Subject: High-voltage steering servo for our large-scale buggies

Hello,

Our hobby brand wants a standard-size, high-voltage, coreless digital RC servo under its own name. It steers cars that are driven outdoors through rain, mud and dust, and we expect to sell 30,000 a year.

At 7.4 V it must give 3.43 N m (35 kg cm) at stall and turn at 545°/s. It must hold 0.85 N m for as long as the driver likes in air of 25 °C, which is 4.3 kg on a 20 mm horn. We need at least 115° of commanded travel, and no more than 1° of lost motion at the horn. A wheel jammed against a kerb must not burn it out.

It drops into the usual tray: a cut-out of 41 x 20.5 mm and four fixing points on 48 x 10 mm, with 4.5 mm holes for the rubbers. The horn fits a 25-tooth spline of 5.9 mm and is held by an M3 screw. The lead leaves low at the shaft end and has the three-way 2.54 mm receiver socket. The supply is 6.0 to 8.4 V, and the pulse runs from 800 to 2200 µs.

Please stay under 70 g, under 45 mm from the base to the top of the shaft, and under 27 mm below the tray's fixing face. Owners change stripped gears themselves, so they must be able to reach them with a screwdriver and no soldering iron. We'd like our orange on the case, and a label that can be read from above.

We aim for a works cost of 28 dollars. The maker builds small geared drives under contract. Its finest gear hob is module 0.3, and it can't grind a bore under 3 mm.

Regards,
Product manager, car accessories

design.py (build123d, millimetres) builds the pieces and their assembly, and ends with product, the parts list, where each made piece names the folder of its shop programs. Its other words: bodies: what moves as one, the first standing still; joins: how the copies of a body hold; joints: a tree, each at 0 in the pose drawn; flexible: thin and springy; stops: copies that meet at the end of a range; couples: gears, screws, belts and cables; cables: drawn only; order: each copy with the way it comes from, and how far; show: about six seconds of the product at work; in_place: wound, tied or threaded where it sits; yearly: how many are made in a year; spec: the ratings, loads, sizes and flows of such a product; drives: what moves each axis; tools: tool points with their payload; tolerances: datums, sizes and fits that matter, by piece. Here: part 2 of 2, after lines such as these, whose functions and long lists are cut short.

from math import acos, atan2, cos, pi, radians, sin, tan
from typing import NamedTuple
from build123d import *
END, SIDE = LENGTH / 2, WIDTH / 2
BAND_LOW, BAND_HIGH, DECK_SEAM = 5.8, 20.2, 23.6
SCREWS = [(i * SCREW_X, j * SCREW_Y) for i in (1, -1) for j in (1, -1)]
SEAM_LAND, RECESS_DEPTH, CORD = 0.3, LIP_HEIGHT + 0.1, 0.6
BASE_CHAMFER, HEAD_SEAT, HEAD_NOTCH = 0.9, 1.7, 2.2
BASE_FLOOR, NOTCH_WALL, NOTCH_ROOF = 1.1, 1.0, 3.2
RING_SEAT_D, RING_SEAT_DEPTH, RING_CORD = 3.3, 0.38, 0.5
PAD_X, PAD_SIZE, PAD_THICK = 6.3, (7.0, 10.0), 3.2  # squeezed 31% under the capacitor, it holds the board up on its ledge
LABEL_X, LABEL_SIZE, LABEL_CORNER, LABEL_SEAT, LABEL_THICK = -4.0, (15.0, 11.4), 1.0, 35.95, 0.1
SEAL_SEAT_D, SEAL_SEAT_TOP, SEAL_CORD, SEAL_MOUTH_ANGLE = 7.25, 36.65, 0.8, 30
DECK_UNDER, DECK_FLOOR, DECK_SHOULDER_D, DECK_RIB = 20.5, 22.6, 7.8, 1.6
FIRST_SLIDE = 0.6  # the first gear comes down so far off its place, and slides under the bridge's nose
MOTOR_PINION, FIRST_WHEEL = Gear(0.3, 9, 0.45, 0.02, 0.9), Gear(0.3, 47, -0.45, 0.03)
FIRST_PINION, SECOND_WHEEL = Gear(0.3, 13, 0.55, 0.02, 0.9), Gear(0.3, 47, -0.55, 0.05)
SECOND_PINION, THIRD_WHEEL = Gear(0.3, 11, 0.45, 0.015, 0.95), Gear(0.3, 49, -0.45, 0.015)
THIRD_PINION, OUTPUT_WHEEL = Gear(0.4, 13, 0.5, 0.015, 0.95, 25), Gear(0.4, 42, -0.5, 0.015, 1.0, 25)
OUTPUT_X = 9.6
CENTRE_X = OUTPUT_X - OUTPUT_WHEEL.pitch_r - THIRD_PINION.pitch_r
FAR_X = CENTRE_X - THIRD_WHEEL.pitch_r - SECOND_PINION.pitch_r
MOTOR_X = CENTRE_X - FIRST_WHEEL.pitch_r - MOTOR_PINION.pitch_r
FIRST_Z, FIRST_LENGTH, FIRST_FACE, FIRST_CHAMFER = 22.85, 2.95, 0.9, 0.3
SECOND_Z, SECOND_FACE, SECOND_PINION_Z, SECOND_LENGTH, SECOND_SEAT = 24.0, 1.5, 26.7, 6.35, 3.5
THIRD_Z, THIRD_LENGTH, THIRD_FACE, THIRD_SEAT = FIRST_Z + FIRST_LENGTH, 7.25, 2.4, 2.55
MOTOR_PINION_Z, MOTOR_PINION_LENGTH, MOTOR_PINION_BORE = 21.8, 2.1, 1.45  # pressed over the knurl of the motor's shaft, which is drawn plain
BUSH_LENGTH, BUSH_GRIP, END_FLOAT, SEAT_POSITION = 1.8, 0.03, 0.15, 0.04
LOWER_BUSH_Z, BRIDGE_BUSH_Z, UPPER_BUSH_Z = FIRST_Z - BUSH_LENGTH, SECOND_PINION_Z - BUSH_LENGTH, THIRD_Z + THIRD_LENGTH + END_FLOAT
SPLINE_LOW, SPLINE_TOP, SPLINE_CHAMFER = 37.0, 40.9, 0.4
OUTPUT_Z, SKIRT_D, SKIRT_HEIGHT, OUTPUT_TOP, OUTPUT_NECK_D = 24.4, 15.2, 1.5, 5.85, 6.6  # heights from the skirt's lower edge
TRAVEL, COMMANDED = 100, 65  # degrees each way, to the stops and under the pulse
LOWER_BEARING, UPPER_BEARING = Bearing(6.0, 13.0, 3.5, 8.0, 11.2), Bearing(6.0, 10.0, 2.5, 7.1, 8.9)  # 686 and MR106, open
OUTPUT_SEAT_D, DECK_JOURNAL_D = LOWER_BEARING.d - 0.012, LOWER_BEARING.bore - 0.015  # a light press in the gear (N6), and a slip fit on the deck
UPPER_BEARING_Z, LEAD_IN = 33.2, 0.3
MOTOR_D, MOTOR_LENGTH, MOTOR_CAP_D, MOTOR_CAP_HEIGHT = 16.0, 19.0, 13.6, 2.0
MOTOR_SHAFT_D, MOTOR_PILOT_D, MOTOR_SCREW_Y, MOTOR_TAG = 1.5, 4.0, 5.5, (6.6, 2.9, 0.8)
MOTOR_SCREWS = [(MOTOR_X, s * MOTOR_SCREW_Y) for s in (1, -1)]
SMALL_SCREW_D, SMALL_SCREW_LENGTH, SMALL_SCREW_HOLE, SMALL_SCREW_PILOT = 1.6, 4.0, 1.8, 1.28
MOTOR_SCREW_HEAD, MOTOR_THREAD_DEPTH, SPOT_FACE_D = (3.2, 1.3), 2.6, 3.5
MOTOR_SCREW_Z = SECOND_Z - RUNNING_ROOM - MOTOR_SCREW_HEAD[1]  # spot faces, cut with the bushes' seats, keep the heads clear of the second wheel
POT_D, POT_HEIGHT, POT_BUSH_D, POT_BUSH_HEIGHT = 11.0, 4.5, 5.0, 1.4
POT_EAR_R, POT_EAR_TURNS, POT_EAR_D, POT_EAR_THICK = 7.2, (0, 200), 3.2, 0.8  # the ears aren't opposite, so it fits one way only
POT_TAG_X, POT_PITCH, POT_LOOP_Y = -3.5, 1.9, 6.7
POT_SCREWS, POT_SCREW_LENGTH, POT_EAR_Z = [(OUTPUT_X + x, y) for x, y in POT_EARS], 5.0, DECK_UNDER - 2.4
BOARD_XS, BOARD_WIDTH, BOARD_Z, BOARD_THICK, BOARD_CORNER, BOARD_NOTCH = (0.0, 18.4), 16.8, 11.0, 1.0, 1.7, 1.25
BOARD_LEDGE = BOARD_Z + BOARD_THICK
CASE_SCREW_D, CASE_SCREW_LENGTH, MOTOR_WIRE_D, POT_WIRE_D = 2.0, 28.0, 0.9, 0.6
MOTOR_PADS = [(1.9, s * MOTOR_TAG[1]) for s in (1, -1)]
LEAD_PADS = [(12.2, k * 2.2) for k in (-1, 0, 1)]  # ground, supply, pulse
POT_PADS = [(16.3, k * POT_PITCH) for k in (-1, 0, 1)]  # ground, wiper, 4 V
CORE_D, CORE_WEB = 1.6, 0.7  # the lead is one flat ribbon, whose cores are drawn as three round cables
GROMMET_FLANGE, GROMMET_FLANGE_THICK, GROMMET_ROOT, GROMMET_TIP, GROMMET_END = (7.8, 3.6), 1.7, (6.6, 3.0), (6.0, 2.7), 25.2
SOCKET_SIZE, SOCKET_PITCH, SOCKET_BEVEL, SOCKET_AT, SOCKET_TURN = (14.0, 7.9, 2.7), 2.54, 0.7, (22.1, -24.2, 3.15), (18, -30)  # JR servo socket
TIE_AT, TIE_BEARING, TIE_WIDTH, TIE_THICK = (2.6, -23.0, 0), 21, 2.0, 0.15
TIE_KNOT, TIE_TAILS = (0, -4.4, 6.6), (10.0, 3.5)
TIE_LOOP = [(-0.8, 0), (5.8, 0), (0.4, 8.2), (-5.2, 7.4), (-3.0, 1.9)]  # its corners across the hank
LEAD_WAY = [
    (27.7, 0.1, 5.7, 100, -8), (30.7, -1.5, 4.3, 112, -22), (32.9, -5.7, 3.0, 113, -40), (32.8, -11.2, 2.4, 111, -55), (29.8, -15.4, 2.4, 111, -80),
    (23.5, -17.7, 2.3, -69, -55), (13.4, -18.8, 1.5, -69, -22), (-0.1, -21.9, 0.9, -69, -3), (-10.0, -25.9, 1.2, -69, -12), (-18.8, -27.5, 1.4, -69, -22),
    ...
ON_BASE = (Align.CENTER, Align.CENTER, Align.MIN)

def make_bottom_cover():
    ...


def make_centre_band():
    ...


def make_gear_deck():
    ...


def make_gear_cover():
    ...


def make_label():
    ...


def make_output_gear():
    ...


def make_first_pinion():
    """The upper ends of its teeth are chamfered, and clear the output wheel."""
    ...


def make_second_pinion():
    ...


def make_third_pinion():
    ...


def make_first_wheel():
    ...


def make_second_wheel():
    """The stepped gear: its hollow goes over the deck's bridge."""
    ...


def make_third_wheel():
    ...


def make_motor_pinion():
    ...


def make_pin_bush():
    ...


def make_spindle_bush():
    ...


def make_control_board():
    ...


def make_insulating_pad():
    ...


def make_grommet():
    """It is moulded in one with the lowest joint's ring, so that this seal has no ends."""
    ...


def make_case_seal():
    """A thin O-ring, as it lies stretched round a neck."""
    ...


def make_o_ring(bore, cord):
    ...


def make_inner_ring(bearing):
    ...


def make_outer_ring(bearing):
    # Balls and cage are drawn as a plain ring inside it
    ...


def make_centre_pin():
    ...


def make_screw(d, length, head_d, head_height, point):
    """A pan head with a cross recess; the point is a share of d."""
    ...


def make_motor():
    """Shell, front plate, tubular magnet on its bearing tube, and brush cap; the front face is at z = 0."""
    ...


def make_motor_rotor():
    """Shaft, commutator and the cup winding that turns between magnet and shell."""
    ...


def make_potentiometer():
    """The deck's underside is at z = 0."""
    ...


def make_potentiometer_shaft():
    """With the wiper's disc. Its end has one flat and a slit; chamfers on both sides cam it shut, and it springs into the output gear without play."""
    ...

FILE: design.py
def make_socket():
    """The lead enters at x = 0. Two bevels key it, and a latch under each way holds its contact."""
    length, width, height = SOCKET_SIZE
    with BuildPart() as socket:
        Box(*SOCKET_SIZE, align=(Align.MIN, Align.CENTER, Align.CENTER))
        with BuildSketch(Plane.YZ.offset(5)):
            with Locations(*[(s * width / 2, height / 2) for s in (1, -1)]):
                Rectangle(SOCKET_BEVEL * 2**0.5, SOCKET_BEVEL * 2**0.5, rotation=45)
        extrude(amount=length, mode=Mode.SUBTRACT)
        with Locations((6.2, 0, -height / 2)):
            Box(5, width, 1.0, mode=Mode.SUBTRACT)
        with GridLocations(0, SOCKET_PITCH, 1, 3):
            Box(length - 0.8, 2.0, 1.9, align=(Align.MIN, Align.CENTER, Align.CENTER), mode=Mode.SUBTRACT)
            with Locations((length, 0)):
                Box(2, 1.1, 1.1, mode=Mode.SUBTRACT)
            with Locations((5.6, 0, 0.2 - height / 2)):
                Box(4.4, 1.4, 0.4)
    return socket.part


def make_contact():
    """A crimp barrel and the box that takes a pin of 0.64 square."""
    with BuildPart() as contact:
        with Locations((10.6, 0)):
            Box(5.2, 1.9, 1.9)
        with Locations((6, 0)):
            Cylinder(0.7, 4, rotation=(0, 90, 0))
        with Locations((11.2, 0)):
            Box(4, 0.64, 0.64, mode=Mode.SUBTRACT)
    return contact.part


def make_twist_tie():
    """A foil band round the hank, which runs along x, with its twist and two tails."""
    knot = Pos(TIE_KNOT) * Rot(X=65)
    with BuildPart() as tie:
        with BuildSketch(Plane.YZ) as loop:
            Polygon(*TIE_LOOP, align=None)
            fillet(loop.vertices(), 1.0)
            offset(amount=-TIE_THICK, mode=Mode.SUBTRACT)
        extrude(amount=TIE_WIDTH / 2, both=True)
        with Locations(knot):
            Cylinder(0.8, 2.2, align=ON_BASE)
            with Locations((0, 0, 1.5)):
                Torus(1.1, 0.5)
        for length, turn, rise in ((TIE_TAILS[0], 166, 0.9), (TIE_TAILS[1], 35, 0.5)):
            with BuildSketch(Plane(knot * Pos(Z=rise) * Rot(Z=turn))):
                Polygon((0, -0.6), (length / 3, -1.6), (length, -0.7), (length, 0.7), (length / 3, 1.6), (0, 0.6), align=None)
            extrude(amount=TIE_THICK)
    return tie.part


def meshed(turn, gear, mate, bearing):
    """How far a mate that lies at that bearing from a gear is turned, so that their teeth mesh."""
    return bearing + 180 + 180 / mate.teeth - (turn - bearing) * gear.teeth / mate.teeth


THIRD_TURN = meshed(0, OUTPUT_WHEEL, THIRD_PINION, 180)
SECOND_TURN = meshed(THIRD_TURN, THIRD_WHEEL, SECOND_PINION, 180)
FIRST_TURN = meshed(SECOND_TURN, SECOND_WHEEL, FIRST_PINION, 0)
MOTOR_TURN = meshed(FIRST_TURN, FIRST_WHEEL, MOTOR_PINION, 180)
SOCKET_PLACE = Pos(SOCKET_AT) * Rot(Z=SOCKET_TURN[0]) * Rot(X=SOCKET_TURN[1])

if __name__ == "__main__":
    flipped = Rot(X=180)
    first = Pos(CENTRE_X, 0, FIRST_Z) * Rot(Z=FIRST_TURN)
    second = Pos(FAR_X, 0) * Rot(Z=SECOND_TURN)
    third = Pos(CENTRE_X, 0, THIRD_Z + THIRD_LENGTH) * Rot(Z=THIRD_TURN) * flipped
    lower, upper = Pos(OUTPUT_X, 0, OUTPUT_Z), Pos(OUTPUT_X, 0, UPPER_BEARING_Z)
    pin_bush, spindle_bush, seal, contact = make_pin_bush(), make_spindle_bush(), make_case_seal(), make_contact()
    case_screw, screw_ring = make_screw(CASE_SCREW_D, CASE_SCREW_LENGTH, 3.8, 1.65, 0.8), make_o_ring(CASE_SCREW_D, RING_CORD)
    motor_screw, pot_screw = make_screw(SMALL_SCREW_D, SMALL_SCREW_LENGTH, *MOTOR_SCREW_HEAD, 0.12), make_screw(SMALL_SCREW_D, POT_SCREW_LENGTH, 3.0, 1.3, 0.8)
    assembly = Compound(children=[
        Location() * make_gear_deck(),  # Gear deck-1
        Location() * make_gear_cover(),  # Gear cover-1
        Location() * make_centre_band(),  # Centre band-1
        Location() * make_bottom_cover(),  # Bottom cover-1
        Pos(LABEL_X, 0, LABEL_SEAT) * make_label(),  # Label-1
        Pos(OUTPUT_X, 0, OUTPUT_Z) * make_output_gear(),  # Output gear-1
        lower * make_inner_ring(LOWER_BEARING),  # Lower bearing inner ring-1
        lower * make_outer_ring(LOWER_BEARING),  # Lower bearing outer ring-1
        upper * make_inner_ring(UPPER_BEARING),  # Upper bearing inner ring-1
        upper * make_outer_ring(UPPER_BEARING),  # Upper bearing outer ring-1
        third * make_third_pinion(),  # Third pinion-1
        third * Pos(Z=THIRD_SEAT - THIRD_FACE) * make_third_wheel(),  # Third wheel-1
        second * Pos(Z=SECOND_PINION_Z) * make_second_pinion(),  # Second pinion-1
        second * Pos(Z=SECOND_Z) * make_second_wheel(),  # Second wheel-1
        first * make_first_pinion(),  # First pinion-1
        first * make_first_wheel(),  # First wheel-1
        *[Pos(CENTRE_X, 0, z) * pin_bush for z in (LOWER_BUSH_Z, UPPER_BUSH_Z)],  # Pin bush
        *[Pos(FAR_X, 0, z) * spindle_bush for z in (BRIDGE_BUSH_Z, UPPER_BUSH_Z)],  # Spindle bush
        Pos(CENTRE_X, 0, LOWER_BUSH_Z) * make_centre_pin(),  # Centre pin-1
        Pos(MOTOR_X, 0, DECK_UNDER) * make_motor(),  # Motor-1
        Pos(MOTOR_X, 0, DECK_UNDER) * make_motor_rotor(),  # Motor rotor-1
        Pos(MOTOR_X, 0, MOTOR_PINION_Z) * Rot(Z=MOTOR_TURN) * make_motor_pinion(),  # Motor pinion-1
        *[Pos(x, y, MOTOR_SCREW_Z) * motor_screw for x, y in MOTOR_SCREWS],  # Motor screw, thread lock
        Pos(OUTPUT_X, 0, DECK_UNDER) * make_potentiometer(),  # Potentiometer-1
        Pos(OUTPUT_X, 0, DECK_UNDER) * make_potentiometer_shaft(),  # Potentiometer shaft-1
        *[Pos(x, y, POT_EAR_Z - POT_EAR_THICK) * flipped * pot_screw for x, y in POT_SCREWS],  # Potentiometer screw
        Pos(Z=BOARD_Z) * make_control_board(),  # Control board-1
        Pos(PAD_X, 0, BASE_FLOOR) * make_insulating_pad(),  # Insulating pad-1
        *[Pos(Z=z) * seal for z in (BAND_HIGH - CORD / 2, DECK_SEAM + CORD / 2)],  # Case seal
        Pos(OUTPUT_X, 0, SEAL_SEAT_TOP - SEAL_CORD / 2) * make_o_ring(UPPER_BEARING.bore - 0.2, SEAL_CORD),  # Output seal-1
        *[Pos(x, y, HEAD_SEAT) * flipped * case_screw for x, y in SCREWS],  # Case screw
        *[Pos(x, y, HEAD_SEAT + RING_SEAT_DEPTH / 2) * screw_ring for x, y in SCREWS],  # Screw seal
        Location() * make_grommet(),  # Grommet-1
        SOCKET_PLACE * make_socket(),  # Socket-1
        *[SOCKET_PLACE * Pos(Y=-k * SOCKET_PITCH) * contact for k in (-1, 0, 1)],  # Socket contact
        Pos(TIE_AT) * Rot(Z=TIE_BEARING) * make_twist_tie(),  # Twist tie-1
    ])


def bend(x, y, z, radius, start, end):
    """Points along a cable's bend in a plane of constant y, between two angles from +x."""
    return [(x + radius * cos(a), y, z + radius * sin(a)) for a in (radians(start + (end - start) * k / 3) for k in range(4))]


def cable(d, finish, points):
    return {"d": d, "finish": finish, "through": [["case", list(point)] for point in points]}


def lead_core(k, finish):
    """Core k of the flat lead, from its pad through the grommet and the hank to its contact."""
    (x, y), radius = LEAD_PADS[k + 1], BOARD_Z - BAND_LOW
    rise = [(px, y + (k * CORE_D - y) * i / 3, pz) for i, (px, _, pz) in enumerate(bend(x + radius, y, BOARD_Z, radius, 180, 270))]
    straight = [(px, k * CORE_D, BAND_LOW) for px in (END, END + 2.5, GROMMET_END)]
    hank = [Vector(px, py, pz) + Vector(k * CORE_D, 0, 0).rotate(Axis.Y, -slope).rotate(Axis.Z, bearing) for px, py, pz, bearing, slope in LEAD_WAY]
    end = [(SOCKET_PLACE * Pos(px, -k * SOCKET_PITCH)).position for px in (-1, 1.5, 4)]
    return cable(CORE_D, finish, rise + straight + hank + end)


def motor_wire(pad, finish):
    (x, y), low, radius = pad, DECK_UNDER - MOTOR_LENGTH + MOTOR_TAG[2], 3.6
    return cable(MOTOR_WIRE_D, finish, [(MOTOR_X + MOTOR_TAG[0] + 0.9, y, low), *bend(x - radius, y, low + radius, radius, 270, 360), (x, y, BOARD_Z - 2.5), (x, y, BOARD_Z)])


def pot_wire(k, finish):
    """Wire k of three lies in a service loop under the potentiometer. The shortest is 25 long, so the board is soldered, and lifts out, clear of the band."""
    (x, y), high, radius, pitch = POT_PADS[k + 1], DECK_UNDER - POT_HEIGHT - 0.9, 2.0, POT_WIRE_D + 0.1
    tag_x, side_y, end_x = OUTPUT_X + POT_TAG_X, POT_LOOP_Y - k * pitch, x - k * pitch
    turn_r, corner_r = (side_y - y) / 2, radius + (1 - k) * pitch
    about = [(tag_x - 1.75 - k * 0.3 - turn_r * sin(a), y + turn_r * (1 - cos(a)), high) for a in (i * pi / 6 for i in range(7))]
    corner = [(end_x - corner_r * (1 - sin(a)), side_y - corner_r * (1 - cos(a)), high) for a in (i * pi / 6 for i in range(3))]
    down = [(end_x + (x - end_x) * sin(a) ** 2 / 2, y + radius * (1 - sin(a)), high - radius * (1 - cos(a))) for a in (i * pi / 6 for i in range(4))]
    return cable(POT_WIRE_D, finish, [(tag_x - 0.2, y, high), *about, (OUTPUT_X, side_y, high), *corner, *down, (x, y, BOARD_LEDGE)])


def copies(name, count):
    return [f"{name}-{k + 1}" for k in range(count)]


def hinge(name, x, z):
    return {"name": name, "type": "hinge", "on": "case", "moves": name, "at": [x, 0, z], "axis": [0, 0, 1]}


def from_above(*names, travel=20):
    return {"put": list(names), "from": [0, 0, 1], "travel": travel}


def from_below(*names, travel=25):
    return {"put": list(names), "from": [0, 0, -1], "travel": travel}


def group(name, base, *steps):
    return {"group": name, "steps": [{"put": base}, *steps]}


NYLON, GEAR_STEEL, WHEEL_ALLOY = "PA6-GF30", "case-hardening steel 16MnCr5", "aluminium 7075-T6"
OUTPUT_STEEL = "stainless steel 420"
# Through 272 to 1 the motor gives 552 degrees a second, and on the 7.3 A that the bridge passes 3.43 N m at an efficiency of 63% (greased, the train has 64 to 77%).
MOTOR = "coreless DC motor 16 x 19, 7.4 V, 11 W continuous input on its heat sink, 25000 rpm, 21 mNm and 7.7 A at stall, knurled shaft, with suppression varistor"
POTENTIOMETER = "servo potentiometer 5 kOhm, 220 degrees"
LOWER_NAME, UPPER_NAME = "open ball bearing 686 6x13x3.5, chrome steel, greased", "open ball bearing MR106 6x10x2.5, chrome steel, greased"
STALL, LASTING, SPEED = 3.43, 0.85, 545  # N m and degrees a second at 7.4 V

product = {
    "name": "Coreless digital RC servo",
    "yearly": 30000,
    "pieces": {
        "Gear cover": {"folder": "gear_cover", "material": NYLON, "finish": "#262626 plastic"},
        "Gear deck": {"folder": "gear_deck", "material": NYLON, "finish": "#262626 plastic"},
        "Bottom cover": {"folder": "bottom_cover", "material": NYLON, "finish": "#262626 plastic"},
        "Centre band": {"folder": "centre_band", "material": "aluminium 6063-T6", "finish": "#d96c0c anodised aluminium"},
        "Label": {"folder": "label", "material": "PET", "finish": "#383838 plastic"},
        "Output gear": {"folder": "output_gear", "material": OUTPUT_STEEL, "finish": "stainless steel"},
        "Third pinion": {"folder": "third_pinion", "material": GEAR_STEEL, "finish": "steel"},
        "Third wheel": {"folder": "third_wheel", "material": GEAR_STEEL, "finish": "steel"},
        "Second pinion": {"folder": "second_pinion", "material": GEAR_STEEL, "finish": "steel"},
        "Second wheel": {"folder": "second_wheel", "material": WHEEL_ALLOY, "finish": "#6b6558 anodised aluminium"},
        "First pinion": {"folder": "first_pinion", "material": GEAR_STEEL, "finish": "steel"},
        "First wheel": {"folder": "first_wheel", "material": WHEEL_ALLOY, "finish": "aluminium"},
        "Motor pinion": {"folder": "motor_pinion", "material": "brass C360", "finish": "brass"},
        "Pin bush": {"folder": "pin_bush", "material": "brass C360", "finish": "brass"},
        "Spindle bush": {"folder": "spindle_bush", "material": "phosphor bronze", "finish": "bronze"},
        "Control board": {"folder": "control_board", "material": "FR4", "finish": "green plastic"},
        "Grommet": {"folder": "grommet", "material": "silicone", "finish": "black rubber"},
        "Insulating pad": {"folder": "insulating_pad", "material": "foam", "finish": "dark grey rubber"},
        "Motor": {"bought": MOTOR, "material": "steel", "finish": "zinc steel", "grams": 17.5,
                  "threads": [{"male": False, "d": SMALL_SCREW_D, "pitch": 0.35, "from": [0, s * MOTOR_SCREW_Y, 0], "to": [0, s * MOTOR_SCREW_Y, -MOTOR_THREAD_DEPTH]} for s in (1, -1)]},
        "Motor rotor": {"bought": MOTOR, "material": "steel", "finish": "copper", "grams": 3.2},
        "Potentiometer": {"bought": POTENTIOMETER, "material": "PBT-GF30", "finish": "blue plastic", "grams": 1.1},
        "Potentiometer shaft": {"bought": POTENTIOMETER, "material": "brass", "finish": "brass", "grams": 0.7},
        "Lower bearing inner ring": {"bought": LOWER_NAME, "material": "bearing steel 100Cr6", "finish": "steel", "grams": 0.5},
        "Lower bearing outer ring": {"bought": LOWER_NAME, "material": "bearing steel 100Cr6", "finish": "steel", "grams": 1.4},
        "Upper bearing inner ring": {"bought": UPPER_NAME, "material": "bearing steel 100Cr6", "finish": "steel", "grams": 0.2},
        "Upper bearing outer ring": {"bought": UPPER_NAME, "material": "bearing steel 100Cr6", "finish": "steel", "grams": 0.4},
        "Centre pin": {"bought": "hardened and ground needle roller DIN 5402 2.5x13.8", "material": "bearing steel 100Cr6", "finish": "steel"},
        "Case screw": {"bought": "TAPPING 2x28", "finish": "blackened steel"},
        "Motor screw, thread lock": {"bought": "ISO7045 M1.6x4"},
        "Potentiometer screw": {"bought": "TAPPING 1.6x5"},
        "Case seal": {"bought": "silicone O-ring 34 x 0.6", "material": "silicone", "finish": "red rubber"},
        "Output seal": {"bought": "ORING 5.8x0.8", "material": "silicone", "finish": "red rubber"},
        "Screw seal": {"bought": "ORING 2x0.5", "material": "rubber NBR", "finish": "black rubber"},
        "Socket": {"bought": "JR servo socket, 3 ways, 2.54 pitch", "material": "PA6", "finish": "#2c2c2c plastic", "grams": 0.2},
        "Socket contact": {"bought": "JR servo crimp contact, 22 AWG, gold plated", "material": "phosphor bronze", "finish": "brass", "grams": 0.08},
        "Twist tie": {"bought": "twist tie, foil band on soft wire", "material": "PET", "finish": "gold", "grams": 0.1, "flexible": True},
    },
    "bodies": {
        "case": ["Gear deck-1"],
        "output": ["Output gear-1", "Lower bearing outer ring-1", "Upper bearing inner ring-1", "Potentiometer shaft-1"],
        "third gear": ["Third pinion-1", "Third wheel-1"],
        "second gear": ["Second pinion-1", "Second wheel-1"],
        "first gear": ["First pinion-1", "First wheel-1"],
        "rotor": ["Motor rotor-1", "Motor pinion-1"],
    },
    "joins": [
        *[[f"{stage} pinion-1", f"{stage} wheel-1", "press"] for stage in ("First", "Second", "Third")],
        ["Motor pinion-1", "Motor rotor-1", "press"],
        ["Potentiometer shaft-1", "Output gear-1", "press"],  # the slit end is sprung into its D-hole, and the gear pulls off it by hand
        ["Lower bearing outer ring-1", "Output gear-1", "press"],
        *[[f"{name} bush-{k}", piece, "press"] for name in ("Pin", "Spindle") for k, piece in ((1, "Gear deck-1"), (2, "Gear cover-1"))],
        ["Motor-1", "Centre band-1", "glue"],  # heat-conducting silicone adhesive, neutral-curing (alkoxy) and low-volatile, 1.5 W/mK
        ["Label-1", "Gear cover-1", "glue"],
        ["Insulating pad-1", "Bottom cover-1", "glue"],  # self-adhesive, and drawn at its free thickness
        *[[contact, "Socket-1", "snap"] for contact in copies("Socket contact", 3)],
    ],
    "joints": [
        {**hinge("output", OUTPUT_X, UPPER_BEARING_Z), "range": [-TRAVEL, TRAVEL]},  # from stop to stop; the pulse commands only the middle 130 degrees
        hinge("third gear", CENTRE_X, THIRD_Z + THIRD_LENGTH / 2),
        hinge("second gear", FAR_X, SECOND_PINION_Z + SECOND_LENGTH / 2),
        hinge("first gear", CENTRE_X, FIRST_Z + FIRST_LENGTH / 2),
        hinge("rotor", MOTOR_X, DECK_UNDER - 3),
    ],
    "stops": [{"joint": "output", "at": s * TRAVEL, "between": ["Output gear-1", "Gear cover-1"]} for s in (1, -1)],
    "couples": [
        {"follows": "third gear", "drive": "output", "ratio": -OUTPUT_WHEEL.teeth / THIRD_PINION.teeth, "between": ["Third pinion-1", "Output gear-1"]},
        {"follows": "second gear", "drive": "third gear", "ratio": -THIRD_WHEEL.teeth / SECOND_PINION.teeth, "between": ["Second pinion-1", "Third wheel-1"]},
        {"follows": "first gear", "drive": "second gear", "ratio": -SECOND_WHEEL.teeth / FIRST_PINION.teeth, "between": ["First pinion-1", "Second wheel-1"]},
        {"follows": "rotor", "drive": "first gear", "ratio": -FIRST_WHEEL.teeth / MOTOR_PINION.teeth, "between": ["Motor pinion-1", "First wheel-1"]},
    ],
    "drives": [{"joint": "output", "by": ["Motor-1", "Motor rotor-1"], "rated": LASTING, "peak": STALL, "speed": SPEED, "brake": False}],
    "tools": [{"on": "Output gear-1", "at": [OUTPUT_X, 0, SPLINE_TOP], "payload_kg": 4.3}],  # the lasting torque as a pull on the user's horn, 20 mm off this point

    # Supply rail: 6.0 to 8.4 V from the receiver's two-cell pack, 7.3 A at stall on 7.4 V, on the red and brown cores of 22 AWG to J1.
    # Logic rail: 4 V, 10 mA, from the regulator U2 to the controller U1 and the current amplifier U3.
    # Motor: the H-bridge Q1 to Q4, by two wires from J2. At the lasting torque it takes 1.5 A, 11 W at most, and loses 2.7 W; at 22 K/W its winding settles at 85 C in air of 25 C. There is no brake.
    # Protection: U1 reads the bridge's current at the shunt R11 through U3, 0.2 V an ampere, and the board's temperature by its own sensor. It limits the current to 7.5 A, sums its square over time,
    # and falls back to 1.5 A after one second of stall. It stops the motor above 85 C on the board, and when the wiper reads beyond the end stops, as on a broken track.
    # Between the commanded range and the stops it drives only back toward that range.
    # Potentiometer: 4 V, ground and the wiper to the converter of U1, by three wires from J3.
    # Command: a pulse of 800 to 2200 us on the orange core, to a timer of U1. Cutting the supply stops the servo.
    "cables": [
        *[lead_core(k, finish) for k, finish in ((-1, "#3b1c18 plastic"), (0, "#cf1f28 plastic"), (1, "#ee8f2c plastic"))],
        *[motor_wire(pad, finish) for pad, finish in zip(MOTOR_PADS, ("red plastic", "black plastic"))],
        *[pot_wire(k, finish) for k, finish in ((-1, "black plastic"), (0, "white plastic"), (1, "red plastic"))],
    ],
    "order": [
        group("motor", ["Motor-1", "Motor rotor-1"], from_above("Motor pinion-1", travel=6)),
        *[group(f"{stage.lower()} gear", [f"{stage} wheel-1"], from_above(f"{stage} pinion-1", travel=8)) for stage in ("First", "Second")],
        group("third gear", ["Third wheel-1"], from_below("Third pinion-1", travel=8)),
        group("output gear", ["Output gear-1"], from_below("Lower bearing inner ring-1", "Lower bearing outer ring-1", travel=6)),
        group("gear cover", ["Gear cover-1"], from_below("Pin bush-2", "Spindle bush-2", travel=15)),
        group("bottom cover", ["Bottom cover-1"], from_above("Insulating pad-1", travel=12), from_above("Grommet-1", travel=12)),
        group("socket", ["Socket-1"], {"put": copies("Socket contact", 3), "from": [-cos(radians(SOCKET_TURN[0])), -sin(radians(SOCKET_TURN[0])), 0], "travel": 15}),
        {"put": ["Gear deck-1"]},
        from_above("Pin bush-1", "Spindle bush-1"),
        from_below("Potentiometer-1", "Potentiometer shaft-1"),
        from_below(*copies("Potentiometer screw", 2)),
        from_below("@motor"),
        from_above(*copies("Motor screw, thread lock", 2)),
        {"put": copies("Case seal", 2), "in_place": "opened"},
        from_below("Centre band-1"),
        # The potentiometer's looped wires, and the lead, which is threaded through the grommet, are soldered to the board outside the band.
        # Once it is in, the motor's wires are soldered to their tags, which stand out of the band; the bottom cover then slides up the lead
        from_below("Control board-1"),
        {"put": ["@first gear"], "path": [[FIRST_SLIDE, 0, 0], [0, 0, 20]]},
        from_above("Centre pin-1"),
        *[from_above(f"@{name} gear") for name in ("second", "output", "third")],  # greased
        from_above("Upper bearing inner ring-1", "Upper bearing outer ring-1"),
        from_above("Output seal-1"),  # greased, and slid over the spline on a thin sleeve
        from_above("@gear cover"),
        from_below("@bottom cover"),
        from_below(*copies("Screw seal", 4)),
        from_below(*copies("Case screw", 4), travel=32),
        from_above("Label-1"),
        from_above("@socket"),  # it is crimped to the lead, and hangs on that alone
        {"put": ["Twist tie-1"], "in_place": "tied"},
    ],
    "show": [
        {"move": {"output": COMMANDED}, "seconds": 1.0}, {"move": {"output": -COMMANDED}, "seconds": 1.5}, {"move": {"output": 30}, "seconds": 1.0},
        {"move": {"output": -30}, "seconds": 0.8}, {"move": {"output": 0}, "seconds": 0.8},
    ],
    # The seats are finished after moulding, in one set-up with the register: centre distances hold 0.04, and every mesh keeps a contact ratio over 1.1.
    "tolerances": {
        "Gear deck": {"features": [*[{"at": [x, 0, z + 0.8], "size": "H8", "position": SEAT_POSITION} for x, z in ((CENTRE_X, LOWER_BUSH_Z), (FAR_X, BRIDGE_BUSH_Z))],
                                   {"at": [OUTPUT_X + DECK_JOURNAL_D / 2, 0, OUTPUT_Z + 1.5], "size": "h8", "position": SEAT_POSITION},
                                   {"at": [MOTOR_X, 0, DECK_UNDER + 0.8], "size": "H8", "position": SEAT_POSITION + 0.02}]},
        "Gear cover": {"features": [{"at": [x, 0, UPPER_BUSH_Z + 1], "size": "H8", "position": SEAT_POSITION} for x in (CENTRE_X, FAR_X, OUTPUT_X)]},
    },
    "spec": {"grams": 68, "volts": 7.4, "use": "vehicle, outdoor", "mates": [["Output gear-1", "M3"]], "loads": [{"joint": "output", "newton_metres": STALL}]},
}
